We build mobile cells that lay brick walls on building sites, and lease them to contractors.
Each cell needs a six-axis industrial robot arm with a brick gripper, to fit our existing track carriage and control cabinet.

1. Volume is 300 arms a year. We aim to pay €45,000 per arm, without the cabinet.
2. Payload is 110 kg at the tool flange, gripper included. Reach is 3,100 mm from the base's axis to the wrist centre.
3. The three main axes must reach at least 90°/s and the wrist axes 150°/s.
4. The base must turn through at least 330°. The hand must bend 110° either way and the tool flange turn 300° either way, with air and signals connected throughout.
5. Arm and gripper together may weigh 1,450 kg.
6. The carriage has eight M24 bolts in four pairs. Each pair lies 468 mm from the centre, 80 mm either side of a centre line. Two 20 mm pins lie on one centre line, 468 mm out.
7. The tool flange follows ISO 9409-1-125-6-M10.
8. The gripper handles bricks 240 mm long and 95 to 120 mm wide, and keeps hold of a 4 kg brick if the air fails.
9. The cabinet has three 600 V drives of 20 A (48 A peak) and three of 8 A (16 A peak), and 24 V. The cell supplies air at 6 bar. The arm must hold its pose in a power cut.
10. End stops on the three main axes must meet ISO 10218-1: full speed, full payload, full reach.
11. The arm works two shifts a day in brick dust and is sprayed down.
12. A contractor's fitter must be able to change a motor on site and set that axis back to zero without a measuring rig.
13. The maker is a foundry and machine shop. Its boring head ends at 100 mm, so larger fits must be finished another way and gauged.

The designer's answer:

### What 110 kg at full stretch asks

I take 350 mm from the base's axis out to the shoulder, 1,250 mm to the elbow, then 1,500 mm ahead and 55 mm down to the wrist centre. Stretched out, that is 350 + 1,250 + 1,501 = 3,101 mm. The flange lies 230 mm further on.

- **Shoulder:** the payload gives 110 × 9.81 × 2.98 m = 3.2 kN m. The arm's own weight adds an estimated 5.7, so 8.9 kN m in all.
- **Elbow:** the payload gives 110 × 9.81 × 1.73 m = 1.9 kN m; with the forearm's weight, an estimated 3.5.
- **Base turning at 110°/s:** the payload's inertia is 110 × 3.33² = 1,220 kg m². Arm and rotor add an estimated 1,990.

### Three choices that settle the layout

| Question | Option | Result |
|---|---|---|
| Who carries the shoulder's 8.9 kN m? | Larger motor | 8,900 / (200 × 0.85) = 52 N m, about 28 A; the drive gives 20 A |
| | Dead weight on a 0.6 m tail | 5,600 / (9.81 × 0.6) = 950 kg; breaks the mass limit |
| | **Gas-loaded cylinder** | takes 5.6 kN m, leaves 3.3 |
| Where do the wrist motors go? | At the forearm's front, 1.0 m ahead | 30 kg moved 1.3 m forward adds 0.38 kN m; the elbow would need 3.9 and has 3.7 |
| | **Behind the elbow** | they help to balance the forearm, at the price of three long shafts |
| What stops a runaway axis? | Rubber block, 40 mm stroke | force rises from zero: 10 kJ ends at 2 × 10 / 0.04 = 500 kN |
| | **Folding steel tubes** | nearly even force: 250 kN × 40 mm = 10 kJ |

### The counterbalance

The cylinder has a 63 mm bore and a 40 mm rod, so its ring area is 1,861 mm². With the link level, 153 bar pulls with 28.5 kN on a 198 mm lever: 5.6 kN m. With the link upright the line of pull almost meets the shoulder axis, so it hardly disturbs the arm there. Two one-litre accumulators share the drum with the cylinder, and a disc bursts at 250 bar.

### Torque, axis by axis

One motor (26 N m at stall, 14 A) serves the three main axes, and one (8 N m, 5 A) the wrist. Buying two types instead of six serves the price. The whole reduction lies in bought cycloidal reducers at the joints.

| Axis | Needed at rest, kN m | Motor × ratio × 0.85 | Reducer rating |
|---|---|---|---|
| A1 | 0 on a level base | 26 × 185: 4.1 | 7.0 |
| A2 | 3.3 stretched out; about 3.7 with the link leaning back and the forearm level, where the cylinder pulls forward | 26 × 200: 4.4 | 4.9 |
| A3 | 3.5 | 26 × 201: 4.4 | 3.7 |
| A4, A5 | 0.25, plus the hand's weight | 8 × 121: 0.82 | 0.75 |
| A6 | 0 for a centred load | 8 × 81: 0.55 | 0.41 |

The A1 bearings carry an estimated 11 kN m of tilt at rest and are rated for 22 in service.

### Three shafts through one forearm

The wrist drives run one inside the other: a 56 × 47 tube for A4, a 36 × 26 tube for A5 and a 17 mm bar for A6. They carry motor torque only, because the reduction comes at the far end. Ball bearings between them keep whirling above an estimated 6,300 rpm; the motors stop at 4,000. The middle motor drives the bar in line. The outer two sit 152 mm above and below, drive by belts, and slide 3 mm either way for tension.

The 55 mm drop lets the elbow's 50 mm input gear cross above the outer tube: 55 − 25 − 28 leaves 2 mm.

In the wrist, bevel gears and belts carry the A5 and A6 drives round the corner. Their bearing cartridges are 66 mm across, within the boring head's reach. The reducer seats, 120 to 400 mm, like every other fit over 100 mm, are finish-milled or turned, and gauged.

### Stops that are used once

At 110°/s the base holds ½ × 3,210 × 1.92² = 5.9 kJ. The motor, still pushing with 10 kN m, adds about 2.4. Each buffer is a 10 mm polyurethane block for slow knocks, a steel plate, two tubes and a foot.

| Axis | Energy, estimated | Buffer takes |
|---|---|---|
| A1 | 8.3 kJ | 10 kJ |
| A2 | 6.7 kJ | 7.6 kJ |
| A3 | 3.2 kJ | 4.4 kJ |

Fixed buffers on A1 would cost too much travel. Two of 90 mm, a 56 mm abutment between them and a 32 mm lug fill 268 mm at a radius of 268 mm. That is 57°, and leaves 303°. So the lug throws a lever from one buffer to the other, and the base turns ±185°.

### Pieces, materials and processes

| Pieces | Material | Process and what it asks |
|---|---|---|
| Base frame, column | ductile iron | sand cast; 3 mm stock on milled faces |
| Link arm, forearm, wrist housings, motor box | aluminium A356 | sand cast round cores; wide core openings |
| Motor plate, gripper plate | aluminium 6061-T6 | milled from plate, then drilled from the edges |
| Drive tubes and bar | steel C45 | honed tube or bright bar, splined and ground |
| Counterbalance pins, stop lever, tool flange | 42CrMo4 | turned or milled |
| Crush tubes, base covers, motor slides | mild steel | sawn, or laser-cut; the covers are rolled |
| Counterbalance drum, connector box | aluminium 6063-T6 | extruded, tapped at the ends |
| Lids, hose-store hood | aluminium 5052-H32 | laser-cut; the hood is bent |

At 300 a year, sand patterns pay and metal dies don't. Iron castings stay in the base and column, whose weight isn't swung up and down. A link arm of the same shape in iron would weigh 7.1 / 2.7 = 2.6 times as much.

Bought: motors with brake and resolver, reducers, bevel gears, belts, pulleys, bearings, seals, accumulators, valves, connectors and the parallel gripper.

### Cables and the winding hose

One bundle rolls in a U under the base cover as A1 turns. The cables of the four upper motors then climb inside the link arm; air and bus climb outside it. From the valves on the forearm, a 39 mm hose with 3,370 mm of free length winds round the wrist. Its spare length lies in a store on the forearm, and a sprung carriage with 390 mm of travel takes up the slack.

### Assembly and service

Base with the A1 reducer comes first, then column, link arm, counterbalance (pinned in unpressurised, then charged), forearm with shafts and motors, wrist, gripper, and valve deck with the cable set. The boxes' front lids follow, then the tool hose, the hood and the last cover.

Each belt motor comes out backward with its pulley: 80.1 mm across, through an 84 mm opening. A hatch gives access to the belt. The link or forearm must be locked before its motor is removed, since the brake goes with it; a label at both motors says so. A wrist motor takes its brake along too, so the hand must first hang straight down. A forgotten prop could crush the fitter, and the charged cylinder can also lift the link, so A2 and A3 each take an M16 lock screw of class 12.9 that holds the joint both ways. A2's is 150 mm long and goes through the column's upper horn into the upright link. A3's is 80 mm long and goes through an ear on the link into the forearm, 45° below square. They carry 3.7 / 0.279 = 13.3 kN and 3.5 / 0.238 = 14.7 kN. A2's has the wider gap to cross, 8 mm: 13.3 × 8 = 106 N m bends its core with about 440 N/mm², and it yields at 1,080. Both screws come with the arm, but loose: the model below has neither them nor the labels, so they must be ordered besides its pieces. Grease keeps brick dust out of their threads, and the screws must be out before the drives go on. Each fits at one angle only, so a dead axis is first brought there on a hoist, with its brake released and, for A2, the cylinder discharged. Each axis has a capped gauge whose sprung pin finds a notch on the neighbouring link, so zero is found with a hand probe. The probe isn't in the model either, and is ordered separately.

### Check against the brief

| Need | Verdict |
|---|---|
| Price | not costed, which must be done from quotes before release; two motor types, one reducer for A4 and A5, sand castings and laser-cut sheet serve it |
| Reach 3,100 mm | met: 3,101 |
| Payload 110 kg | to be tested: with the load's centre at the flange face, the elbow has 5% to spare on estimated weights; a centre 180 mm further out uses that up; the buyer has yet to say where it lies, and beyond that A3 needs a stronger reducer |
| Speeds | the motors turn fast enough for 100 to 110°/s, wrist 170 to 238°/s; under full load to be tested; at 90°/s the shoulder takes up to 3.7 × 1.57 / 0.85 = 6.8 kW and the elbow 3.5 × 1.57 / 0.85 = 6.5 kW, each from a motor rated at 4.9, so the heat of both over a working cycle must be worked out |
| Ranges | met: 370°, ±125°, ±350° |
| Air and signals over these ranges | to be tested, once the hose loops are laid out again |
| 1,450 kg | met: 1,300 kg |
| Carriage and tool flange | met: eight M24 holes 468 mm out and 80 mm either side, two 20 mm pin holes 468 mm out; six M10 on a 125 mm circle |
| Bricks | met: 84 to 134 mm between pads; jaws 258 mm long |
| Air failure | met: springs keep 300 N; at a friction of 0.5 that holds 150 N against the brick's 39 |
| Cabinet currents | met: 14 of 20 A and 38 of 48 A peak; wrist 5 of 8 A and 13 of 16 A; brakes, valves and sensors take 24 V, the gripper 6 bar |
| Power cut | to be tested: every motor has a brake; the shoulder's must hold up to 3,700 / 200 = 19 N m, but 8,900 / 200 = 45 N m if the cylinder loses its pressure, so all three main motors, to keep them one type, have a brake of 50 N m; it is 134 mm across, wider than the rotor, so that the motor needn't be longer; the wrist brakes' torque isn't set in the model yet, and must exceed 250 / 121 = 2.1 N m plus the hand's share |
| End stops | buffers sufficient on paper, to be tested; missed at the A1 bearings |
| Dust and spray | to be tested; joints have lip seals, lids have gaskets; the wrist's belt covers and the motor plate have none yet, and need them |
| Two shifts | missed by the hoses at the ends of the ranges; the reducers' life is to be worked out, above all A3's at 3.5 of its rated 3.7 kN m; the rest to be tested |
| Motor change and zeroing | zeroing met; A2 and A3 can be locked, and the motor change is to be tried with a dead axis; a main motor weighs 26 kg, so it takes a hoist or a second person |

Three weak spots remain, and I accept only the last. The worst shoulder crash tilts the A1 bearings with an estimated 55 to 68 kN m, against 50 allowed in an emergency, so that reducer must be inspected afterwards. That isn't enough: the A2 tubes must fold at a lower force over a longer stroke, worked out to keep the tilt under 50 kN m. At the rear that may cost A2 some travel. In front the link must still come level for the reach, so there the abutment moves back, and the counterbalance's piston needs more room before the cylinder head. The model below still lacks this and the new hose loops that follow; no arm may be released without the softer A2 buffers. At the ends of A1, A3 and the wrist, the hoses bend to 40 to 50% of their usual radius, and will wear early in a cell that works there all day. These loops must be laid out again for their usual radius before release. Those at the elbow and wrist may then stand out further; A1's is shut in under its cover and may need a taller base. A4 and A6 have software limits only.

design.py (build123d, millimetres) builds the pieces and their assembly, and ends with product, the parts list, where each made piece names the folder of its shop programs. Its other words: bodies: what moves as one, the first standing still; joins: how the copies of a body hold; joints: a tree, each at 0 in the pose drawn; stops: copies that meet at the end of a range; loops: pins that close a linkage; couples: gears, screws, belts and cables; followers: pushed along until they touch; springs: their two ends; order: each copy with the way it comes from, and how far; show: about six seconds of the product at work; stands: false if it is held, hung or bolted down; mounted: what a wall, door or bench holds; pushed: stays until it is moved on; yearly: how many are made in a year; spec: the ratings, loads, sizes and flows of such a product; drives: what moves each axis; tools: tool points with their payload; harnesses: wires and cables with their ends, holds and runs, cut to length; tolerances: datums, sizes and fits that matter, by piece. Part 1 of 6:

FILE: design.py
"""Six-axis industrial robot arm, 110 kg at 3100 mm reach, with a brick gripper."""

import math
from bisect import bisect
from collections import namedtuple
from functools import cache
from itertools import accumulate

from build123d import *


# ---------------------------------------------------------------- axes and pose
A2_X, A2_Z = 350, 750
LINK_LENGTH = 1250
FOREARM_LENGTH, FOREARM_DROP = 1500, 55
HAND_LENGTH = 230
LEAN, FOLD, BEND = 23, 32, -107  # link arm from upright, forearm from square, hand from straight

SHOULDER = Vector(A2_X, 0, A2_Z)
WORLD = Location()
LINK = Pos(SHOULDER) * Rot(0, LEAN, 0)
ARM = LINK * Pos(0, 0, LINK_LENGTH) * Rot(0, FOLD, 0)
WRIST = ARM * Pos(FOREARM_LENGTH, 0, -FOREARM_DROP)
HAND = WRIST * Rot(0, BEND, 0)
X, Y, Z = Vector(1, 0, 0), Vector(0, 1, 0), Vector(0, 0, 1)

# ---------------------------------------------------------------- shop standards
STOCK = 3  # machining stock on castings
LEAD_IN = 0.5  # chamfer on seats and shaft ends
PITCH = {3: 0.5, 4: 0.7, 5: 0.8, 6: 1, 8: 1.25, 10: 1.5, 12: 1.75, 16: 2, 20: 2.5, 24: 3}
CLEARANCE = {3: 3.4, 4: 4.5, 5: 5.5, 6: 6.6, 8: 9, 10: 11, 12: 13.5, 16: 17.5, 24: 26}
HEAD = {3: 5.5, 4: 7, 5: 8.5, 6: 10, 8: 13, 10: 16, 12: 18, 16: 24}  # ISO 4762
KEY_W, KEY_L, KEY_SEAT = 6, 20, 3.5  # DIN 6885 A
LOW_KEY_H, LOW_KEY_SEAT = 4, 2.5  # DIN 6885-3, in the walls of tubes
PLUG_M, PLUG_PITCH, PLUG_L = 10, 1, 8  # DIN 906 oil plugs, which seal in their thread
SPIGOT_PLAY = 0.04  # seats are H7, and the play comes off the spigot
BEARING_FIT = 0.02  # a ball bearing's seat in aluminium, which widens when warm, is so much under size; in steel it is J7
CORD, GLANDS = 3, {2: (2.7, 1.5), 3: (4, 2.3)}  # O-rings between flanges: the usual cord, and each cord's width and depth of seat

# Drilled holes: mouths, the way out of the work, size, depth, thread pitch if tapped, and whether they go through or are reamed.
Holes = namedtuple("Holes", "at way d depth pitch through reamed", defaults=(0, False, False))
# A milled land or seat: middle of its mouth, the way out, size, depth, what is open already, and whether something fits in it.
Bore = namedtuple("Bore", "at way d depth core fit", defaults=(0, False))
# A milled pocket, slot or flat: the place of its mouth, with x along it, its sizes, corner radius and depth.
Pocket = namedtuple("Pocket", "at length width r depth")


def place(at, way, x_dir=None):
    """A place whose z axis points along way."""
    return Plane(at, x_dir or (Z if abs(Vector(way).normalized().X) > 0.99 else X - Vector(way) * (X.dot(way) / way.dot(way))), way).location


def point(frame, *xyz):
    return (frame * Pos(*xyz)).position


def heading(frame, way=Z):
    return point(frame, way) - frame.position


def polar(r, angle, z=0):
    return Vector(r * math.cos(math.radians(angle)), r * math.sin(math.radians(angle)), z)


def dial(r, angle, y=0):
    """A point in the arm's plane, at an angle from straight up toward the front."""
    return Vector(r * math.sin(math.radians(angle)), y, r * math.cos(math.radians(angle)))


def ring(frame, pcd, count, z=0, start=0):
    return [point(frame, polar(pcd / 2, start + 360 * k / count, z)) for k in range(count)]


def corners(frame, x, y, z=0):
    return [point(frame, i * x, j * y, z) for i, j in ((1, 1), (-1, 1), (-1, -1), (1, -1))]


def tapped(at, way, m, depth, through=False):
    return Holes([Vector(p) for p in at], way, m, depth, PITCH[m], through)


def clear(at, way, m, depth):
    return Holes([Vector(p) for p in at], way, CLEARANCE[m], depth, 0, True)


def oil_port(at, way, depth):
    return Holes([Vector(p) for p in at], way, PLUG_M, depth, PLUG_PITCH, True)


def oil_way(plug, depth):
    """A port in a thick wall: drilled through, and tapped for its plug at the mouth."""
    return [Holes([plug.position], heading(plug), 6, depth, through=True), Holes([plug.position], heading(plug), PLUG_M, PLUG_L + 2, PLUG_PITCH)]


def sealed_seat(at, way, d, depth, cord=CORD):
    """The seat of a reducer's case, with a step at its mouth for an O-ring."""
    wide, deep = GLANDS[cord]
    return [Bore(at, way, d + 2 * wide, deep, d - 8), Bore(Vector(at) - way * deep, way, d, depth - deep, d - 8, True)]


def gland(at, way, bore, core):
    """A shallow room under a reducer's carrier, with an O-ring at its rim, inside the screws."""
    return Bore(at, way, bore + 2 * CORD, GLANDS[CORD][1], core)


# ---------------------------------------------------------------- hard stops
# A polyurethane block on a steel plate, two crush tubes and a foot, backed by a cast abutment. The block takes slow knocks, and the tubes
# bear the drive's peak torque unharmed. They fold up when the loaded arm strikes at full speed, and the buffer is then renewed.
# A buffer's place: on its seat under the face that is struck, x toward the abutment.
BUFFER_L, BUFFER_W, BUFFER_T, BUFFER_FOOT = 78, 70, 40, 12
BUFFER_BLOCK, BUFFER_PLATE = 10, 8
CRUSH_X, CRUSH_PITCH, CRUSH_STROKE = BUFFER_BLOCK + BUFFER_PLATE, 37, 40
Crush = namedtuple("Crush", "d wall kn")  # precision tube EN 10305-1 E235+N; kn: the least mean force of a pair, for which each lot is tested
CRUSH = {"A1": Crush(30, 3.5, 250), "A2": Crush(28, 3, 190), "A3": Crush(25, 2.2, 110)}
BUFFER_BACK, ABUTMENT_L, ABUTMENT_H = BUFFER_L + BUFFER_FOOT, 56, 43
CRUSH_SEATS = [Vector(CRUSH_X, side * CRUSH_PITCH / 2, BUFFER_T / 2) for side in (-1, 1)]
CRUSH_VENTS = [Holes(CRUSH_SEATS, X, 4, BUFFER_PLATE, through=True)]
BUFFER_HOLES = [clear([(BUFFER_L + BUFFER_FOOT / 2, side * 20, BUFFER_T) for side in (-1, 1)], Z, 6, BUFFER_T)]
STOP_Y, STOP_LUG_Y = -115, -119  # the buffers' seats, and the tops of the link's lugs
A2_OVERRUN, A3_OVERRUN = 1, 2  # the angle from a range's end to its buffer


def buffer_screws(places):
    return tapped([point(b, p.X, p.Y, 0) for b in places for p in BUFFER_HOLES[0].at], -Y, 6, 13)


# ---------------------------------------------------------------- mastering gauges
# The probe takes the cap's place and presses the sprung pin on to the next link; the pin sinks deepest in the middle of that link's notch.
# The notches lie at A1 0, link upright, forearm square, A4 0, hand 90 up and A6 0.
GAUGE_WALL, GAUGE_REACH, GAUGE_STROKE, GAUGE_H, GAUGE_FLATS = 12, 15, 5, 20, 17
GAUGE_SPRING_Z, GAUGE_SPRING_L, GAUGE_SPRING_D, GAUGE_WIRE = 1, 15, 6.4, 0.5
PIN_HEAD_Z = GAUGE_SPRING_Z + GAUGE_SPRING_L
GAUGE = [(0, -10), (5, -10), (5, -3), (3.8, -3), (3.8, 0), (10, 0), (10, 12), (8, 12), (8, GAUGE_H), (0, GAUGE_H)]
GAUGE_BORES = [Bore(Z * GAUGE_H, Z, d, GAUGE_H - floor) for d, floor in ((9, PIN_HEAD_Z - GAUGE_STROKE), (7, GAUGE_SPRING_Z), (4, GAUGE[0][1]))]
GAUGE_PIN = [(0, -13), (0.4, -13), (1.985, -11.4), (1.985, -10.65), (1.6, -10.65), (1.6, -10), (1.985, -10), (1.985, PIN_HEAD_Z), (4.3, PIN_HEAD_Z), (4.3, 19), (0, 19)]
NOTCH_D, NOTCH_L, NOTCH_MOUTH, NOTCH_ANGLE = 10, 14, 7, 120
BRACKET_W, BRACKET_ENDS, BRACKET_SCREWS = 22, (-11, 70), (46, 62)
BRACKET_HOLES = [clear([X * x for x in BRACKET_SCREWS], Z, 5, GAUGE_WALL), tapped([(0, 0, 0)], Z, 10, GAUGE_WALL, True)]


def gauge_hole(seat):
    return tapped([seat.position], heading(seat), 10, GAUGE_WALL, True)


def notch_hole(notch, proud):
    return Holes([point(notch, 0, 0, -proud)], heading(notch), NOTCH_D, NOTCH_L - proud, reamed=True)


def bracket_land(seat, stock):
    return Pocket(seat * Pos(sum(BRACKET_SCREWS) / 2 - 10, 0, stock - GAUGE_WALL), 76, BRACKET_W + 24, 10, stock)


def bracket_screws(seat):
    return tapped([point(seat, x, 0, -GAUGE_WALL) for x in BRACKET_SCREWS], heading(seat), 5, 15)


# ---------------------------------------------------------------- bought drives
# Cycloidal reducers: z = 0 is the output face, the unit lies below it; the case's flange lies between the depths "front" and "back".
Reducer = namedtuple("Reducer", "flange_d d height front back case_pcd case_bolts case_m carrier_d carrier_pcd group spread carrier_m through bore race pins ratio rated kg")
A1_GEAR = Reducer(470, 400, 135, 60, 100, 436, 16, 16, 350, 310, 5, 11, 16, False, 54, 15, 52, 185, 7000, 104)
A2_GEAR = Reducer(420, 360, 125, 55, 90, 392, 20, 16, 320, 282, 5, 18, 16, False, 54, 12, 50, 200, 4900, 76)
A3_GEAR = Reducer(325, 270, 100, 40, 65, 298, 16, 12, 230, 180, 4, 22, 16, False, 54, 12, 40, 201, 3700, 42)
WRIST_GEAR = Reducer(186, 150, 66, 52, 66, 168, 8, 8, 124, 96, 2, 23, 10, True, 42, 7.5, 40, 121, 750, 8.4)
A6_GEAR = Reducer(150, 120, 62, 14, 28, 136, 10, 6, 100, 63, 3, 30, 8, False, 34, 6, 40, 81, 410, 5.2)
CARRIER_RING, A3_CARRIER_RING = 240, 145  # bores of the O-rings on the carriers
CASE_TURN, OIL_DEPTH = 22.5, 40  # the wrist reducers' grease hole lies between two screws
CASE_SETBACK, PILOT = 6, 3  # the carrier stands out of its case, and enters its mate this far
CASE_SINK, CARRIER_SINK = 5, 16  # the wrist reducers' screws seat so far under their backs
DOWEL_D, DOWEL_L, DOWEL_OUT = 12, 30, 12  # two diamond pins in each wrist carrier bear the peak torque, and leave the centring to its spigot
A1_TILTING = 22, 50  # kN m on the A1 main bearings, in service and in an emergency stop

# Servomotors: z = 0 is the flange face, the shaft points up.
Motor = namedtuple("Motor", "side length cap flange corner spigot pcd m shaft_d shaft_l kw torque amps peak peak_amps kg")
MAIN_MOTOR = Motor(190, 262, 40, 15, 122, 180, 215, 12, 32, 58, 4.9, 26, 14, 70, 38, 26)
WRIST_MOTOR = Motor(134, 128, 22, 10, 80, 110, 130, 8, 19, 60, 2.4, 8, 5, 20, 13, 10)
MOTOR_KEY, MOTOR_KEY_OUT, MOTOR_SPLINE_L = 10, 3, 39  # the main motors' shafts are keyed, the wrist motors' splined to order
MOTOR_WALL = 40  # from the output face of A1 and A2 to their motor
BRAKE_D = {MAIN_MOTOR: 134, WRIST_MOTOR: 0.54 * WRIST_MOTOR.side}  # the main motors' brakes hold the shoulder even without its counterbalance
INPUT_D, SEAL_D, SEAL_W, SEAL_LIP_D = 50, 72, 8, 60


def case_bolts(g, frame, depth):
    return ring(frame, g.case_pcd, g.case_bolts, -depth)


def carrier_bolts(g, frame, z):
    return [point(frame, polar(g.carrier_pcd / 2, 120 * i + g.spread * (k - (g.group - 1) / 2), z)) for i in range(3) for k in range(g.group)]


def carrier_dowels(frame, z=0):
    return [point(frame, polar(49, side * 84, z)) for side in (-1, 1)]


def motor_bolts(m, frame, z=0):
    return ring(frame, m.pcd, 4, z, 45)


# ---------------------------------------------------------------- hoses
WIDE_HOSE, SLIM_HOSE = 58, 48  # conduits, outside
TOOL_HOSE = 39
HOLDER_FOOT, HOLDER_W, HOLDER_WALL, HOLDER_FLOOR = 16, 30, 7, 7
RING_BORE, RING_H = 62, 54  # the tool hose slides through these guide rings


def holder(at, up, along):
    """A conduit holder's foot at "at", the hose running along its x axis."""
    return place(at, up, Vector(along))


# ---------------------------------------------------------------- base
FOOT_HALF, FOOT_FLAT, FOOT_H = 500, 150, 32
ANCHOR_OUT, ANCHOR_SIDE, ANCHOR_SEAT = 468, 80, 30  # eight M24
RELIEF, TRAY_Z = 2, 28
RIM_R, RIM_IN_R, COVER_Z, RIM_TOP = 430, 403, 90, 116
PEDESTAL_R, PEDESTAL_IN_R, PAN_Z, PAN_T = 238, 216, 190, 18
A1_FACE = 350  # output face of the A1 reducer
A1_AT = Pos(0, 0, A1_FACE) * Rot(0, 0, 30)
PEDESTAL_TOP = A1_FACE - A1_GEAR.back
COVER_R, COVER_TOP_R, COVER_H, COVER_T = 425, 397, 220, 2
COVER_ARC = 179.8  # two halves, which come off sideways
COVER_SLOPE = math.degrees(math.atan((COVER_R - COVER_TOP_R) / COVER_H))
BOX_ANGLES, BOX_R, BOX_Z = (27, 122), 440, 85
BOX_W, BOX_H, BOX_L, BOX_WALL, BOX_CORNER, LID_T = 150, 152, 180, 4, 9, 4
GASKET_T, GASKET_GAP = 2, 1.6  # under each lid, free and squeezed
BOX_FOOT, BOX_FOOT_T, BOX_SCREW_X, BOX_SCREW_Z = 96, 6, 86, (18, 58)
BOXES = [place(polar(BOX_R, a, BOX_Z), polar(1, a), polar(1, a + 90)) for a in BOX_ANGLES]
LOOP_R, LOOP_START = 358, 170  # the cables' loop under the cover
TRAY_HOLDERS = [holder(polar(r, a, TRAY_Z + 3), Z, polar(1, a + 90)) for r, a in ((310, 80), (LOOP_R - 10, LOOP_START))]
ANCHORS = [Vector(ANCHOR_OUT, side * ANCHOR_SIDE, ANCHOR_SEAT).rotate(Axis.Z, 90 * k) for k in range(4) for side in (-1, 1)]
BOX_BOSSES = [point(b, side * BOX_SCREW_X, 0, sum(BOX_SCREW_Z) / 2) for b in BOXES for side in (-1, 1)]
TRAY_DRAINS = ring(WORLD, 720, 4, TRAY_Z, 45)
# A1's trailing stop: a lug under the column throws a lever from one buffer to the other, and so stops at 186 degrees either way
LEVER_PIVOT, LEVER_L, LEVER_R, LEVER_TIP_R, LEVER_FLANK, LEVER_LEAN = Vector(0, -248, 80), 230, 28, 10, 125, 24
LEVER_PIN_D, LEVER_PIN_L, LEVER_EAR_T, LEVER_EAR_TOP = 25, 80, 18, 113
LEVER = Pos(LEVER_PIVOT) * Rot(0, LEVER_LEAN, 0) * place((0, 0, 0), -Y)
LEVER_PIN = place(LEVER_PIVOT - Y * (BUFFER_T + 2 + LEVER_EAR_T), -Y)
LEVER_LOCK = point(LEVER_PIN, 0, 0, -LEVER_EAR_T / 2)  # a set screw in the outer ear locks the pressed pin
LEVER_BORES = [Bore(Z * BUFFER_T, Z, LEVER_PIN_D + 0.2, BUFFER_T, 0, True)]
A1_BUFFERS = [place(LEVER_PIVOT + dial(LEVER_FLANK, way * LEVER_LEAN) + dial(LEVER_R, way * (LEVER_LEAN + 90)), -Y, dial(1, way * (LEVER_LEAN + 90))) for way in (1, -1)]
A1_LUG_W, A1_LUG_ROOT, A1_LUG_Z, BUTTRESS_TOP = 32, 88, 252, 184
A1_GAUGE = place(polar(304, -50, 328), Z)
A1_NOTCH = A1_GAUGE * Pos(0, 0, -GAUGE_REACH)
POST_H = A1_NOTCH.position.Z - BUTTRESS_TOP + 2
NOTCH, NOTCH_POST = ([(0, -length), (NOTCH_D / 2 + 0.015, -length), *top, (0, 0)] for length, top in
                     ((NOTCH_L, [(NOTCH_D / 2 + 0.015, 0)]), (POST_H + 20, [(NOTCH_D / 2 + 0.015, -POST_H), (8, -POST_H), (8, 0)])))


def on_cover(angle, z, out=0):
    """A place on the cover's outside, square to it."""
    return Rot(0, 0, angle) * Pos(COVER_R - (z - COVER_Z) * math.tan(math.radians(COVER_SLOPE)), 0, z) * Rot(0, 90 - COVER_SLOPE, 0) * Pos(0, 0, out)


COVER_SCREWS = [on_cover(a, COVER_Z + 13) for a in (8, 50, 90, 140, 172, -8, -50, -90, -140, -172)]
BASE_PLUG = place(polar(PEDESTAL_R + 1, -161, PAN_Z + PAN_T + 4), polar(1, -161))  # drains A1
EARTH = polar(480, 72, ANCHOR_SEAT)  # for the cabinet's bonding lead
TRAY_EARTH = polar(356, 104, TRAY_Z + 3)  # for the lead from the motor socket
BASE_BORES = [
    Bore((0, 0, -STOCK), -Z, 1090, STOCK, 2 * RIM_R - 28),
    Bore((0, 0, PEDESTAL_TOP + STOCK), Z, 2 * PEDESTAL_R + 12, STOCK, A1_GEAR.d - 12),
    *sealed_seat((0, 0, PEDESTAL_TOP), Z, A1_GEAR.d, A1_GEAR.height - A1_GEAR.back + 2),
    *[Bore(p + Z * STOCK, Z, 70, STOCK) for p in BOX_BOSSES],
    *[Bore(p + Z * 2, Z, 50, 2) for p in ANCHORS], Bore(EARTH + Z * 2, Z, 30, 2),
    *[Bore(h.position + Z * STOCK, Z, 64, STOCK) for h in TRAY_HOLDERS], Bore(TRAY_EARTH + Z * STOCK, Z, 32, STOCK),
    Bore(point(A1_NOTCH, 0, 0, 2 - POST_H), Z, 24, 2),
]
BASE_HOLES = [
    clear(ANCHORS, Z, 24, ANCHOR_SEAT),
    Holes([Vector(0, side * ANCHOR_OUT, FOOT_H) for side in (-1, 1)], Z, 20, FOOT_H, through=True, reamed=True),  # locating pins
    tapped(case_bolts(A1_GEAR, A1_AT, A1_GEAR.back), Z, 16, 34),
    tapped([point(b, side * BOX_SCREW_X, 0, z) for b in BOXES for side in (-1, 1) for z in BOX_SCREW_Z], Z, 6, 13),
    tapped([h.position for h in TRAY_HOLDERS], Z, 8, 15),
    *oil_way(BASE_PLUG, 46), tapped([EARTH], Z, 8, 17), tapped([TRAY_EARTH], Z, 6, 13),
    Holes([point(LEVER_PIN, 0, 0, 1)], -Y, LEVER_PIN_D, LEVER_PIN_L + 12, through=True, reamed=True), buffer_screws(A1_BUFFERS),
    tapped([LEVER_LOCK + Z * (LEVER_EAR_TOP - LEVER_PIVOT.Z)], Z, 6, 23), Holes([point(A1_NOTCH, 0, 0, -POST_H)], Z, NOTCH_D, 21, reamed=True),
    *[tapped([point(s, 0, 0, -COVER_T)], heading(s), 5, 12) for s in COVER_SCREWS],
]
BASE_DRAINS = [Holes(TRAY_DRAINS, Z, 6, TRAY_Z + STOCK, through=True)]
COVER_HOLES = {side: [clear([s.position], heading(s), 5, COVER_T) for s in COVER_SCREWS if side * s.position.Y > 0] for side in (1, -1)}
HOSE_ENTRIES = [Holes([polar(COVER_R, a, BOX_Z + BOX_H / 2)], polar(1, a), 64, 20, through=True) for a in BOX_ANGLES]
COVER_FOOT, COVER_SLANT = on_cover(0, COVER_Z + 0.6), 221.5

BOX_PORTS = [(side * (BOX_W / 2 - BOX_CORNER), y) for side in (-1, 1) for y in (BOX_CORNER, BOX_H - BOX_CORNER)]
BOX_HOLES = [tapped([(x, y, 0) for x, y in BOX_PORTS], -Z, 5, 14), tapped([(x, y, BOX_L) for x, y in BOX_PORTS], Z, 5, 14),
             clear([(side * BOX_SCREW_X, BOX_FOOT_T, z) for side in (-1, 1) for z in BOX_SCREW_Z], Y, 6, BOX_FOOT_T)]
MOTOR_BOX_L, MOTOR_BOX_FLANGE, MOTOR_BOX_WALL, MOTOR_BOX_FOOT = 128, 13, 7, 9
WAIST_END, WAIST_INSET, WAIST_CHAMFER, HEAD_INSET, HEAD_CHAMFER = 75, 8, 27, 3, 26
FIN_PITCH, FIN_W, FINS = 19, 8, 4
VENT = place((-22, BOX_H + 4, 95), Y)
MOTOR_BOX_HOLES = [*[tapped([(x, y, z) for x, y in BOX_PORTS], way, 5, MOTOR_BOX_FLANGE, True) for z, way in ((0, -Z), (MOTOR_BOX_L, Z))],
                   clear([p + Y * (MOTOR_BOX_FOOT - BOX_FOOT_T) for p in BOX_HOLES[2].at], Y, 6, MOTOR_BOX_FOOT), Holes([VENT.position], Y, 16, 4 + HEAD_INSET + MOTOR_BOX_WALL, 1.5, True)]
COLLAR_SPIGOT, COLLAR_PCD, COLLAR_T, COLLAR_L = 54, 70, 6, 28
COLLAR = [(SLIM_HOSE / 2, -3), (COLLAR_SPIGOT / 2 - 0.25, -3), (COLLAR_SPIGOT / 2 - 0.25, 0), (41, 0), (41, COLLAR_T), (29, COLLAR_T), (29, COLLAR_L), (SLIM_HOSE / 2, COLLAR_L)]
COLLAR_HOLES = [clear(ring(WORLD, COLLAR_PCD, 3, COLLAR_T), Z, 4, COLLAR_T)]
POWER_CUTOUT, POWER_SCREWS, LID_EARTH = (104, 46), (62, 20), Vector(40, -30)  # lid of the motor box
POWER_AT, SOCKET_H = Pos(-14, 5, LID_T) * Rot(0, 0, 90), 22
PLUG_H, PLUG_EAR, PLUG_EAR_T, PLUG_EXIT = 52, 35, 8, Vector(-84, 0, 28)
SERRATED_T = 0.7  # DIN 6798 washers bite through the coats
LID_SOCKETS = {"data": (-36, 46, 20), "bus": (4, 46, 16), "air": (38, 46, 16)}  # x, y and thread; lid of the converter box
BOARD_W, BOARD_H, BOARD_T, BOARD_Y, STANDOFF_L = 126, 78, 1.6, -11, 8
BOARD_SCREWS = [Vector(x, y) for x in (-58, 0, 58) for y in (-34, 34)]

# ---------------------------------------------------------------- column
PLATE_R, PLATE_Z, PLATE_TOP = 410, 316, 338
LOBE_AT, LOBE_R = (262, -70), 200  # the plate's front, which carries the hoses
DRUM_R, DRUM_WALL, DRUM_END = 228, 14, 200
CHEEK_Y, A2_STEP, A2_FACE = -113, -104, -70  # the column's near wall, its step for the screw heads, and the output face of the A2 reducer
A2_AT = place(SHOULDER + Y * A2_FACE, Y)
A1_MOTOR = place((0, 0, A1_FACE + MOTOR_WALL), -Z, -X)
A2_MOTOR = place(SHOULDER + Y * (A2_FACE + MOTOR_WALL), -Y, -X)
HUB = [(0, A1_FACE - 6), (184, A1_FACE - 6), (190, 352), (204, 380), (232, 380), (240, PLATE_Z), (262, PLATE_Z), (256, 404), (242, 418), (190, 418), (178, 388), (0, 388)]
TOWER = [(330, -255, 300, CHEEK_Y, 250), (420, -300, 345, CHEEK_Y, 248), (490, -365, 405, CHEEK_Y, 243), (570, -430, 445, CHEEK_Y, 232), (660, -465, 450, CHEEK_Y, 214), (810, -465, 450, CHEEK_Y, 188), (960, -465, 400, CHEEK_Y, 168)]
TOWER_FULLNESS, TOWER_MID, TOWER_WALL = (2.4, 7), -20, 14
TOWER_TOP = [(-520, 650), (-330, 700), (-40, 815), (215, 940)]  # its sloping rim
CABLE_WINDOW, CABLE_WINDOW_D = (-105, 0, 650), 120
TRUNNION, BALANCER_Y = Vector(-395, 0, 612), -260
LUG_Y, LUG_T = -407, 30
LUG = [(70, 322), (70, 340), (-55, 382), (-175, 478), (-385, 725), (-445, 710), (-497, 400), (-440, 322)]
LUG_RADII = [0, 0, 200, 300, 42, 36, 75, 60]
CRADLE = [(40, 320), (40, 342), (-420, 350), (-466, 398), (-490, 392), (-436, 320)]  # joins the lug to the plate
FORK_BOSSES, FORK_LEDGES = [(-387, 452), (-232, 452)], [(-412, 400), (-257, 400)]  # the fork-lift pockets are screwed to the first and bear on the second
RIBS_X, RIB_T = (-60, 40, 140), 16
SLOT_R, SLOT_ANGLES = 300, (100, 152)  # the cables rise here
SLOT_COVER_R, SLOT_COVER_T, SLOT_GAP_R, SLOT_GAP, SLOT_GAP_END = (296, 409), 5, 340, 54, 136  # the cover leaves a gap only for the rising bundle
SLOT_SCREWS = [polar(SLOT_COVER_R[1] - 11, a, PLATE_TOP) for a in (SLOT_ANGLES[0] - 7, SLOT_ANGLES[0] - 3, SLOT_ANGLES[1] + 3)]
A2_STOP_R, A2_STOP_ANGLE, A2_LUG_HALF, HORN_T = 253, 259, 10, 56
A2_RANGE, A3_RANGE = (-56, 90), (-209, 65)  # from upright and from square
A2_STRUCK = [(A2_STOP_ANGLE + end + way * (A2_LUG_HALF + A2_OVERRUN), way) for end, way in zip(A2_RANGE, (-1, 1))]
A2_BUFFERS = [place(SHOULDER + dial(A2_STOP_R, a, STOP_Y), -Y, dial(1, a + 90 * way)) for a, way in A2_STRUCK]
A2_LOCK = point(A2_BUFFERS[1], BUFFER_BACK + ABUTMENT_L / 2, 0, -HORN_T)  # for a motor change, a screw M16x150 goes through the upper horn into the upright link
UNDER_HOLDER = holder(polar(LOOP_R, LOOP_START, PLATE_Z), -Z, polar(1, LOOP_START - 90))
FOOT_HOLDER = holder((290, -190, PLATE_TOP), Z, polar(1, 228))
PLATE_HOLDERS = [holder(polar(335, 80, PLATE_TOP), Z, polar(1, -10)), holder((385, 45, PLATE_TOP), Z, -Y), FOOT_HOLDER,
                 holder((432, -115, PLATE_TOP), Z, polar(1, -97))]
A2_GAUGE = place(SHOULDER + dial(A2_STOP_R, A2_STOP_ANGLE, CHEEK_Y + GAUGE_WALL), Y)
COLUMN_PLUG = place((0, 110, HUB[-1][1]), Z)  # fills and vents A1
COLUMN_GLANDS = [gland(A1_AT.position, -Z, CARRIER_RING, 50), gland(A2_AT.position, -Y, CARRIER_RING, 50)]
COLUMN_BORES = [
    Bore((0, 0, A1_FACE - 6), -Z, 380, STOCK, 50), Bore((0, 0, A1_FACE - PILOT), -Z, A1_GEAR.carrier_d, PILOT, 50, True),
    Bore(A2_AT.position - Y * 6, -Y, 366, STOCK, 50), Bore(A2_AT.position - Y * PILOT, -Y, A2_GEAR.carrier_d, PILOT, 50, True),
    Bore(TRUNNION + Y * (LUG_Y - LUG_T - 5), -Y, 96, STOCK),
    Bore(A2_MOTOR.position + Y * STOCK, Y, 330, STOCK, 170),
    *[b for m in (A1_MOTOR, A2_MOTOR) for b in (
        Bore(m.position, -heading(m), MAIN_MOTOR.spigot, 5, 172, True),
        Bore(point(m, 0, 0, 7), -heading(m), SEAL_D, SEAL_W, 52, True),
        Bore(point(m, 0, 0, 7 + SEAL_W), -heading(m), SEAL_LIP_D, 2, 52))],
    *[Bore(p, Z, 28, 2) for p in carrier_bolts(A1_GEAR, A1_AT, MOTOR_WALL - 2)],
]
MOTOR_FEET = [Bore(p, Z, 32, STOCK) for p in motor_bolts(MAIN_MOTOR, A1_MOTOR, -STOCK)]
COLUMN_HOLES = [
    clear(carrier_bolts(A1_GEAR, A1_AT, MOTOR_WALL - 4), Z, 16, MOTOR_WALL), clear(carrier_bolts(A2_GEAR, A2_AT, MOTOR_WALL), Y, 16, MOTOR_WALL),
    tapped(motor_bolts(MAIN_MOTOR, A1_MOTOR), Z, 12, 23), tapped(motor_bolts(MAIN_MOTOR, A2_MOTOR), Y, 12, 23),
    Holes([TRUNNION + Y * y for y in (LUG_Y - LUG_T - 2, CHEEK_Y - 2)], -Y, 50, 60, through=True, reamed=True),
    buffer_screws(A2_BUFFERS), tapped(SLOT_SCREWS, Z, 6, 13), *oil_way(COLUMN_PLUG, 38),
    tapped([UNDER_HOLDER.position], -Z, 8, 15), tapped([h.position for h in PLATE_HOLDERS], Z, 8, PLATE_TOP - PLATE_Z, True),
    gauge_hole(A1_GAUGE), gauge_hole(A2_GAUGE), clear([A2_LOCK], Y, 16, HORN_T + ABUTMENT_H),
]
COLUMN_DRAINS = [Holes([polar(392, a, PLATE_Z) for a in (40, 70, 205, 240, -78, -52)], -Z, 6, 35, through=True),
                 Holes([SHOULDER + dial(200, a, A2_STEP) for a in (40, 90, 130)], -Y, 6, 72, through=True)]

# ---------------------------------------------------------------- link arm (z along it from A2)
LINK_FACE = A2_FACE - A2_GEAR.back
LINK_ROWS = [(-120, -160, 165, -335, -165), (20, -185, 203, -335, -165), (170, -172, 186, -337, -165), (360, -154, 164, -337, -165), (620, -148, 150, -335, -165),
             (900, -144, 144, -328, -165), (1100, -152, 152, -312, -165), (1200, -165, 165, -292, -165), (1418, -168, 168, -280, -165)]
LINK_FULLNESS, LINK_MID, LINK_WALL, HEAD_R = (5, 3.2), -205, 17, 168
HUB_R, HUB_Y = 215, -222
SCOOP_AT, SCOOP_R = (40, 0, -200), 238  # the arch over the shoulder hub
ELBOW = Vector(0, 0, LINK_LENGTH)
WELL_R, WELL_Y = 130, LINK_FACE - MOTOR_WALL  # the well at the elbow
CRANK, EAR_R, EAR_Y = Vector(-204, 0, -33), 52, (-192, -320)
EAR_EDGE = [(-190, 120), (-138, 270), (-92, 480)]
EYE_T, EYE_GAP = 36, 48
EYE_SLOT = [(-290, 210), (-160, -12), (-52, -238), (-330, -238), (-330, 210)]
A3_AT = place((0, LINK_FACE, 0), -Y)
A3_STOP_R, A3_LUG_HALF = 215, 11
A3_STRUCK = [(180 - end - way * (A3_LUG_HALF + A3_OVERRUN), -way) for end, way in zip(A3_RANGE, (-1, 1))]
A3_ABUTMENT_ANGLE, A3_GAUGE_R = -sum(A3_RANGE) / 2, 214
STOP_LUGS = [(Vector(), A2_STOP_R, A2_STOP_ANGLE, A2_LUG_HALF), (ELBOW, A3_STOP_R, 180, A3_LUG_HALF)]
A2_NOTCH = Pos(-SHOULDER) * A2_GAUGE * Pos(0, 0, -GAUGE_REACH)
A3_NOTCH = place(dial(A3_GAUGE_R, A3_ABUTMENT_ANGLE, STOP_Y - ABUTMENT_H - 3), -Y)
A3_GAUGE = Pos(ELBOW) * A3_NOTCH * Pos(0, 0, GAUGE_REACH)
# The lock screws' places: A2's thread in the link, and for A3 a thread in the forearm's abutment and an ear on the link, for a screw M16x80
LINK_LOCK = Vector(A2_LOCK.X - A2_X, LINK_FACE - 5, A2_LOCK.Z - A2_Z)
A3_LOCK_R, A3_LOCK_FOLD, LOCK_EAR_T = 238, 45, 36
A3_LOCK = dial(A3_LOCK_R, A3_ABUTMENT_ANGLE, STOP_Y - ABUTMENT_H)
LOCK_EAR = ELBOW + dial(A3_LOCK_R, A3_ABUTMENT_ANGLE + A3_LOCK_FOLD, A3_LOCK.Y - 6 - LOCK_EAR_T)
SUPPLY_HOLDERS = [holder((10, -346, 195), -Y, dial(1, -6)), Pos(-36, -338, 1058) * Rot(25, 0, 0) * holder((0, 0, 0), -Y, dial(1, -6))]
# A strap on the hub reaches up into the link with the motor conduit's clamp, so that its free length runs past A2
HUB_STRAP, STRAP_ENDS, STRAP_W, STRAP_T, STRAP_CLAMP = holder((5, HUB_Y - 9, -20), -Y, Z), (-26, 215), 40, 10, 195
STRAP_HOLES = [clear([(side * 14, 0, STRAP_T) for side in (-1, 1)], Z, 6, STRAP_T), tapped([(STRAP_CLAMP, 0, STRAP_T)], Z, 8, STRAP_T, True)]
HUB_HOLDER = HUB_STRAP * Pos(STRAP_CLAMP, 0, STRAP_T)
WELL_HOLDER = Pos(6, -245, LINK_LENGTH - 52) * Rot(37, 0, 0) * holder((0, 0, 0), -Y, dial(1, -10))
LINK_PLUGS = oil_port([dial(150, a, HUB_Y) for a in (120, 150)], -Y, 20)  # fill and drain A2
ELBOW_PLUGS = oil_port([ELBOW + Vector(side * 44, WELL_Y - STOCK, 0) for side in (-1, 1)], -Y, 20)  # fill and drain A3
LINK_BORES = [
    Bore((0, LINK_FACE + STOCK, 0), Y, 2 * HUB_R + 10, STOCK, A2_GEAR.d - 12), *sealed_seat((0, LINK_FACE, 0), Y, A2_GEAR.d, 37),
    Bore(ELBOW + Y * (LINK_FACE + 6), Y, 262, STOCK, 124), Bore(ELBOW + Y * (LINK_FACE + PILOT), Y, A3_GEAR.carrier_d, PILOT, 124, True), gland(ELBOW + Y * LINK_FACE, Y, A3_CARRIER_RING, 124),
    *[Bore(axis + dial(r, a, STOP_LUG_Y + STOCK), Y, 132, STOCK) for axis, r, a, _ in STOP_LUGS],
    *[Bore(p + ELBOW, -Y, 32, STOCK) for p in carrier_bolts(A3_GEAR, A3_AT, MOTOR_WALL + STOCK)],
    *[Bore(h.position - Y * STOCK, -Y, 64, STOCK) for h in (SUPPLY_HOLDERS[0], HUB_STRAP)],
    Bore(CRANK + Y * EAR_Y[1], -Y, 62, 2),
]
LINK_HOLES = [
    tapped(case_bolts(A2_GEAR, place(Y * A2_FACE, Y), A2_GEAR.back), Y, 16, 39), clear([p + ELBOW for p in carrier_bolts(A3_GEAR, A3_AT, MOTOR_WALL)], -Y, 16, MOTOR_WALL),
    Holes([CRANK + Y * (EAR_Y[1] + 2)], -Y, 35, 104, reamed=True), tapped([CRANK + Y * (EAR_Y[1] + 106)], -Y, 12, 26),
    notch_hole(A2_NOTCH, 3), gauge_hole(A3_GAUGE), *[tapped([h.position], heading(h), 8, 15) for h in (*SUPPLY_HOLDERS, WELL_HOLDER)],
    tapped([point(HUB_STRAP, p.X, 0, 0) for p in STRAP_HOLES[0].at], -Y, 6, 14),
    tapped([LINK_LOCK], Y, 16, 45, True), clear([LOCK_EAR], -Y, 16, LOCK_EAR_T),
]

# ---------------------------------------------------------------- counterbalance (z from the trunnion toward the rod's pin)
# Filled to 115 bar with the link upright, it reaches 153 bar (172 in a quick move) and 5.6 kN m with the link level; a disc bursts at 250 bar.
PULL = point(LINK, CRANK) - TRUNNION
BALANCER = place(TRUNNION + Y * BALANCER_Y, PULL, Y.cross(PULL))
CAN_R, CAN_WALL, CAN_FROM, CAN_TO, CAN_PCD, CAP_H = 140, 4, -182, 420, 262, 40
CYLINDER_BORE, BARREL_D, ROD_D, BARREL_SEAT = 63, 75, 40, 8
BLOCK, BLOCK_TOP, TIE = 100, 60, 38
MANIFOLD_L, MANIFOLD_Z, MANIFOLD_T, GALLERY_Z, ACCUMULATOR_X = 204, 374, 66, 20, 88
ACCUMULATOR_D, ACCUMULATOR_L = 90, 295  # bore 75, with 226 of stroke
ROD_SEAL_D, ROD_SEAL_Z, ROD_SEAL_GROOVE, WIPER_H, ROD_BUSH_L, BONDED_T = 50, 35, 8, 7, 20, 1.5
SEAL_RAMP, SEAL_RAMP_L = 1.5, 4  # the lead-ins of rod and barrel, ISO 5597
EYE_R, EYE_SHANK, ROD_L, PISTON_L = 43, 87, 356, 52  # the piston stays clear of the head while an A2 buffer folds
CAN_HOLES = [tapped(ring(WORLD, CAN_PCD, 4, CAN_FROM, 45), -Z, 6, 16), tapped(ring(WORLD, CAN_PCD, 4, CAN_TO, 45), Z, 6, 16),
             *[Holes([way * CAN_R], way, 66, 12, through=True) for way in (Y, -Y)]]
CAP, CAP_ROOM = [(0, -STOCK), (143, -STOCK), (142, 9), (102, CAP_H), (0, CAP_H)], [(0, -STOCK), (121, -STOCK), (119, 18), (96, CAP_H - 8), (0, CAP_H - 8)]
CAP_BOSS_Z = MANIFOLD_Z + MANIFOLD_T - CAN_TO
REAR_CAP_BORES = [Bore((0, 0, -STOCK), -Z, 296, STOCK, 236), *[Bore(p, Z, 13, 22) for p in ring(WORLD, CAN_PCD, 4, 28, 45)]]
REAR_CAP_HOLES = [clear(ring(WORLD, CAN_PCD, 4, 6, 45), Z, 6, 6)]
FRONT_CAP_BORES = [*REAR_CAP_BORES, Bore((0, 0, CAP_BOSS_Z - STOCK), -Z, 150, STOCK), *[Bore(p, Z, 26, 2) for p in corners(WORLD, TIE, TIE, CAP_H)]]
FRONT_CAP_HOLES = [*REAR_CAP_HOLES, clear(corners(WORLD, TIE, TIE, CAP_H - 2), Z, 12, 24), Holes([Z * CAP_H], Z, ROD_SEAL_D - 2, 26, through=True)]
BARREL_L = MANIFOLD_Z - BLOCK_TOP + 2 * BARREL_SEAT
BARREL = [(CYLINDER_BORE / 2, 0), (37.48, 0), (37.48, 12), (39, 12), (39, BARREL_L - 12), (37.48, BARREL_L - 12), (37.48, BARREL_L - 5.5), (36, BARREL_L - 5.5), (36, BARREL_L - 2.5), (37.48, BARREL_L - 2.5), (37.48, BARREL_L),
          (CYLINDER_BORE / 2 + SEAL_RAMP, BARREL_L), (CYLINDER_BORE / 2, BARREL_L - SEAL_RAMP_L)]
PISTON = [(12, 0), (31.46, 0), (31.46, 23), (28.3, 23), (28.3, 29), (31.46, 29), (31.46, PISTON_L), (15, PISTON_L), (15, 39), (12, 39)]
PISTON_HOLES = [Holes(ring(WORLD, 44, 2), -Z, 6, 8)]  # for a pin spanner
PISTON_ROD = [(0, -48), (12, -48), (12, -18), (9.8, -18), (9.8, -12), (14.98, -12), (14.98, -7.5), (13.5, -7.5), (13.5, -4.5), (14.98, -4.5), (14.98, 0),
              (19.98, 0), (19.98, ROD_L - SEAL_RAMP_L), (19.98 - SEAL_RAMP, ROD_L), (9.8, ROD_L), (9.8, ROD_L + 6), (12, ROD_L + 6), (12, ROD_L + 32), (0, ROD_L + 32)]
BLOCK_BORES = [Bore(Y * BLOCK / 2, Y, 55, BLOCK, 0, True), Bore(Z * BLOCK_TOP, Z, BARREL_D, BARREL_SEAT, 0, True)]
BLOCK_HOLES = [tapped(corners(WORLD, TIE, TIE, BLOCK_TOP), Z, 12, 27), Holes([Vector(0, 0, BLOCK_TOP - BARREL_SEAT)], Z, 4, 26, through=True)]  # the last one vents the dry side
MANIFOLD_BORES = [Bore((0, 0, 0), -Z, BARREL_D, BARREL_SEAT, 0, True), Bore(Z * BARREL_SEAT, -Z, 57, 16),
                  Bore(Z * MANIFOLD_T, Z, ROD_SEAL_D, WIPER_H, 0, True), Bore(Z * (MANIFOLD_T - WIPER_H), Z, 44, ROD_BUSH_L, 0, True),
                  Bore(Z * (MANIFOLD_T - WIPER_H - ROD_BUSH_L), Z, ROD_D + 0.4, 16), Bore(Z * ROD_SEAL_Z, Z, ROD_SEAL_D, ROD_SEAL_GROOVE)]
GALLERY_PLUGS = [place((side * MANIFOLD_L / 2, 0, GALLERY_Z), X * side) for side in (-1, 1)]
SERVICE_PORTS = [place((side * 80, 0, MANIFOLD_T), Z) for side in (-1, 1)]  # gauge and fill valve are reached through the front cap
FRONT_CAP_HOLES.append(Holes([Vector(p.position.X, 0, CAP_H) for p in SERVICE_PORTS], Z, 44, 26, through=True))
MANIFOLD_HOLES = [clear(corners(WORLD, TIE, TIE, MANIFOLD_T), Z, 12, MANIFOLD_T), Holes([X * side * ACCUMULATOR_X for side in (-1, 1)], -Z, 18, 14, 1.5),
                  *[Holes([p.position], heading(p), 6, 80 if p in GALLERY_PLUGS else MANIFOLD_T - GALLERY_Z) for p in GALLERY_PLUGS + SERVICE_PORTS],
                  *[Holes([p.position], heading(p), PLUG_M, PLUG_L + 2, PLUG_PITCH) for p in GALLERY_PLUGS + SERVICE_PORTS]]
EYE_BORES = [Bore(Y * EYE_T / 2, Y, 61.98, EYE_T, 0, True)]  # N7
EYE_HOLES = [tapped([-Z * EYE_SHANK], -Z, 24, 37)]
TRUNNION_GRIP = 379  # from the outer lug to the inner boss's far side
TRUNNION_PIN = [(0, -TRUNNION_GRIP - 8), (24.98, -TRUNNION_GRIP - 8), (24.98, -TRUNNION_GRIP - 3.15), (23.5, -TRUNNION_GRIP - 3.15), (23.5, -TRUNNION_GRIP - 1), (24.98, -TRUNNION_GRIP - 1), (24.98, 0), (34, 0), (34, 6), (0, 6)]
TRUNNION_SLEEVE = [(25.1, -8), (27.54, -8), (27.54, 0), (31.5, 0), (31.5, 94), (25.1, 94)]
CRANK_PIN = [(6.75, -103), (17.49, -103), (17.49, 0), (29, 0), (29, 5), (6.75, 5)]

# ---------------------------------------------------------------- forearm (x along it from A3)
REAR_X, MOTOR_PLATE_T, BULKHEAD_X, SEAM_X, EXTENSION_L = -215, 20, -135, 600, 400
CASE_X = REAR_X + MOTOR_PLATE_T
CASE_H, CASE_W, CASE_CORNER = 484, 180, 24
MOTOR_PITCH = 152
ARM_ROWS = [(-170, -292, 182, 86, 6), (-110, -286, 182, 87, 5.5), (-30, -266, 172, 88, 4.5), (120, -222, 134, 91, 3.4), (270, -186, 88, 98, 2.7), (410, -167, 61, 104, 2.2), (580, -163, 53, 108, 2)]
ARM_WALL, SEAM_R, SEAM_PCD, SEAM_BOLTS, SEAM_SPIGOT = 15, 115, 214, 16, 186
WEB_X, TUBE_BEARING_D, TUBE_BEARING_W = 580, 80, 13  # a web behind the seam carries the drive tubes
BARREL_R, A3_SEAT, A3_MOTOR_Y = 166, LINK_FACE + A3_GEAR.back, 115
A3_FLOOR = LINK_FACE + A3_GEAR.height + 2
SHAFTS = place((0, 0, -FOREARM_DROP), X)  # the axis of A4
A3_MOTOR = place(Y * A3_MOTOR_Y, -Y, Z)
WRIST_MOTORS = {axis: place((REAR_X, 0, row * MOTOR_PITCH - FOREARM_DROP), X, Y) for axis, row in (("A4", 1), ("A6", 0), ("A5", -1))}
CASE_SCREWS = [Vector(CASE_X, side * 77, z - FOREARM_DROP) for side in (-1, 1) for z in (-222, -76, 76, 222)]
A3_BUFFERS = [place(dial(A3_STOP_R, a, STOP_Y), -Y, dial(1, a + 90 * way)) for a, way in A3_STRUCK]
DECK_Z, DECK_T, DECK_POSTS = 196, 10, (-165, 40, 200)
# Through a hatch in the far side each motor belt is led on to its pulley and its tension is measured
HATCH_L, HATCH_W, HATCH_T, HATCH_WINDOW = 116, 56, 4, (84, 40)
HATCHES = [place((CASE_X + 31, CASE_W / 2 + 2, side * MOTOR_PITCH - FOREARM_DROP), Y, Z) for side in (1, -1)]
HATCH_SCREWS = corners(WORLD, HATCH_L / 2 - 7, HATCH_W / 2 - 8)
ARM_BORES = [
    Bore(Y * (A3_SEAT - STOCK), -Y, 2 * BARREL_R + 1.5, STOCK, A3_GEAR.d - 12), *sealed_seat(Y * A3_SEAT, -Y, A3_GEAR.d, 37),
    Bore(Y * A3_FLOOR, -Y, SEAL_D, SEAL_W, 52, True),
    Bore(Y * (A3_MOTOR_Y + STOCK), Y, 270, STOCK, 168), Bore(Y * A3_MOTOR_Y, Y, MAIN_MOTOR.spigot, 6, 172, True),
    Bore(point(SHAFTS, 0, 0, BULKHEAD_X - STOCK), -X, 90, STOCK, 68), Bore(point(SHAFTS, 0, 0, BULKHEAD_X), -X, TUBE_BEARING_D - BEARING_FIT, TUBE_BEARING_W, 70, True),
    Bore(point(SHAFTS, 0, 0, SEAM_X + STOCK), X, 2 * SEAM_R + 10, STOCK, 170), Bore(point(SHAFTS, 0, 0, SEAM_X), X, SEAM_SPIGOT, 6, 174, True),
    Bore(point(SHAFTS, 0, 0, WEB_X + STOCK), X, 100, STOCK, 68), Bore(point(SHAFTS, 0, 0, WEB_X), X, TUBE_BEARING_D, TUBE_BEARING_W + 1, 70, True),
    *[Bore((x, 0, DECK_Z + STOCK), Z, 64, STOCK) for x in DECK_POSTS],
]
HATCH_LANDS = [Pocket(h * Pos(0, 0, STOCK), HATCH_L + 8, HATCH_W + 8, 10, STOCK) for h in HATCHES]
ARM_HOLES = [
    tapped(case_bolts(A3_GEAR, A3_AT, A3_GEAR.back), -Y, 12, 28), tapped(motor_bolts(MAIN_MOTOR, A3_MOTOR), Y, 12, 23), tapped(CASE_SCREWS, -X, 8, 18),
    tapped(ring(SHAFTS, SEAM_PCD, SEAM_BOLTS, SEAM_X), X, 8, 19), buffer_screws(A3_BUFFERS), tapped([(x, 0, DECK_Z) for x in DECK_POSTS], Z, 10, 20),
    notch_hole(A3_NOTCH, 3), tapped([A3_LOCK], -Y, 16, 42), tapped([point(h, p) for h in HATCHES for p in HATCH_SCREWS], Y, 5, 13),
]
# Each belt motor is screwed through slots to a slide inside the plate, which a draw screw pulls outward
BELT_MOTORS = [place(WRIST_MOTORS[axis].position, X, way) for axis, way in (("A4", Z), ("A5", -Z))]
TAKE_UP, MOTOR_SLIDE_L, MOTOR_SLIDE_W, MOTOR_SLIDE_T, PULLEY_WAY = 3, 120, 114, 10, 84  # the motor moves so far either way

MOTOR_SLIDE_Z = MOTOR_PLATE_T - MOTOR_SLIDE_T
MOTOR_SLIDE_HOLES = [tapped(motor_bolts(WRIST_MOTOR, WORLD, MOTOR_SLIDE_T), Z, 8, MOTOR_SLIDE_T, True), tapped([(MOTOR_SLIDE_L / 2, 0, MOTOR_SLIDE_T / 2)], X, 5, (MOTOR_SLIDE_L - PULLEY_WAY) / 2, True)]
SLIDE_POCKETS = [Pocket(m * Pos(0, 0, MOTOR_PLATE_T), MOTOR_SLIDE_L + 2 * TAKE_UP, MOTOR_SLIDE_W + 1, 12, MOTOR_SLIDE_T) for m in BELT_MOTORS]
MOTOR_SLOTS = [Pocket(m * place(p, -Z), d + 2 * TAKE_UP, d, d / 2, depth) for spots, d, depth in
               (([(0, 0, 0)], WRIST_MOTOR.spigot + 0.2, 5), ([Z * 5], PULLEY_WAY, MOTOR_SLIDE_Z - 4), (motor_bolts(WRIST_MOTOR, WORLD), CLEARANCE[8], MOTOR_SLIDE_Z + 1)) for m in BELT_MOTORS for p in spots]
MOTOR_PLATE_BORES = [Bore(WRIST_MOTORS["A6"].position, -X, WRIST_MOTOR.spigot, 5, 0, True), Bore(point(SHAFTS, 0, 0, REAR_X + 5), -X, 48, 5),
                     Bore(point(SHAFTS, 0, 0, CASE_X), X, 55 - BEARING_FIT, 10, 0, True)]
MOTOR_PLATE_HOLES = [clear([p - X * MOTOR_PLATE_T for p in CASE_SCREWS], -X, 8, MOTOR_PLATE_T), tapped(motor_bolts(WRIST_MOTOR, WRIST_MOTORS["A6"]), -X, 8, MOTOR_PLATE_T, True),
                     *[clear([point(m, CASE_H / 2 - MOTOR_PITCH, 0, MOTOR_SLIDE_Z + MOTOR_SLIDE_T / 2)], heading(m, X), 5, 28) for m in BELT_MOTORS]]
ROOT_R, ROOT_L, ROOT_BORE, SEAM_T = 117, 125, 188, 14
ROOT_TURN = 180 / SEAM_BOLTS  # the wrist's screws lie between the seam's
EXTENSION_BORE = 82
EXTENSION_SKIN = [(95, SEAM_T), (95, 68), (101, 94), (101, 304), (ROOT_R, 348)]
EXTENSION_BLENDS = [0, 40, 40, 40, 20]
# A ratchet or a long key lies in the neck, clear of the skin, to tighten the seam's screws
EXTENSION_HOLES = [clear(ring(WORLD, SEAM_PCD, SEAM_BOLTS, 0), -Z, 8, SEAM_T), tapped(ring(WORLD, SEAM_PCD, SEAM_BOLTS, EXTENSION_L, ROOT_TURN), Z, 8, 19)]
# The wrist's three drive shafts lie one in the other. Each runs on ball bearings in the next, so that they whirl only above 6300 rpm
# They end in involute splines of module 1: teeth, engaged length and play. As the wrist goes on, these engage one after the other.
Toothing = namedtuple("Toothing", "teeth engaged play")
SPLINES = {"A4": Toothing(47, 18, 0.2), "A5": Toothing(26, 22, 0.09), "A6": Toothing(15, 26, 0.04)}
SPLINE_ANGLE, SPLINE_SPARE, SPLINE_LEAD, HOB_RUN = 25, 4, 1.5, 12
TUBES = {"A4": (56, 47, -164, 1040), "A5": (36, 26, -205, 977), "A6": (17, 0, -154.5, 840.5)}  # outside, inside, rear and front end
TUBE_SHOULDERS = {"A4": (BULKHEAD_X + TUBE_BEARING_W, WEB_X - TUBE_BEARING_W), "A5": (-166, 680), "A6": (300, 770)}  # the bearings stand just outside these
TUBE_STEP, BAR_PLAY = 0.99, 0.05
COUPLING_D, COUPLING_L, COUPLING_GRIP = 24, 48, 21.5
BELT_PITCH, BELT_W, PULLEY_W, REAR_TEETH, WRIST_TEETH = 8, 20, 28, 32, 24  # HTD 8M
PULLEY_X = {"A4": BULKHEAD_X - 1 - PULLEY_W, "A5": CASE_X + 1}


def spline_length(axis):
    return SPLINES[axis].engaged + SPLINE_SPARE


def spline_blank(axis, tip, length):
    """A shaft's profile from its tip: lead-in, blank, and the neck in which the hob runs out."""
    r, way = SPLINES[axis].teeth / 2 + 1, math.copysign(1, length)
    root, far = r - 2.3, tip + length + way * HOB_RUN
    return [(r - SPLINE_LEAD, tip), (r, tip + way * SPLINE_LEAD), (r, tip + length), (root, tip + length), (root, far), (r, far)]


# ---------------------------------------------------------------- wrist (x along A4 from the wrist centre)
ROOT_X = SEAM_X + EXTENSION_L - FOREARM_LENGTH
A4_AT = place(X * (ROOT_X + ROOT_L + CASE_SETBACK), X)
ROOT_STEP = ROOT_L + CASE_SETBACK - WRIST_GEAR.front
ROOT = [(ROOT_BORE / 2, 0), (ROOT_R, 0), (ROOT_R, ROOT_L), (WRIST_GEAR.d / 2, ROOT_L), (WRIST_GEAR.d / 2, ROOT_STEP), (ROOT_BORE / 2, ROOT_STEP)]
A4_GAUGE, ROOT_PLUG = place((0, 2 - ROOT_R - GAUGE_WALL, ROOT_L + 22), -Y, -Z), place((0, ROOT_R, ROOT_L + CASE_SETBACK - OIL_DEPTH), Y)
A4_NOTCH = place(X * ROOT_X, X) * A4_GAUGE * Pos(0, 0, -GAUGE_REACH)
ROOT_LAND = bracket_land(A4_GAUGE, 2)
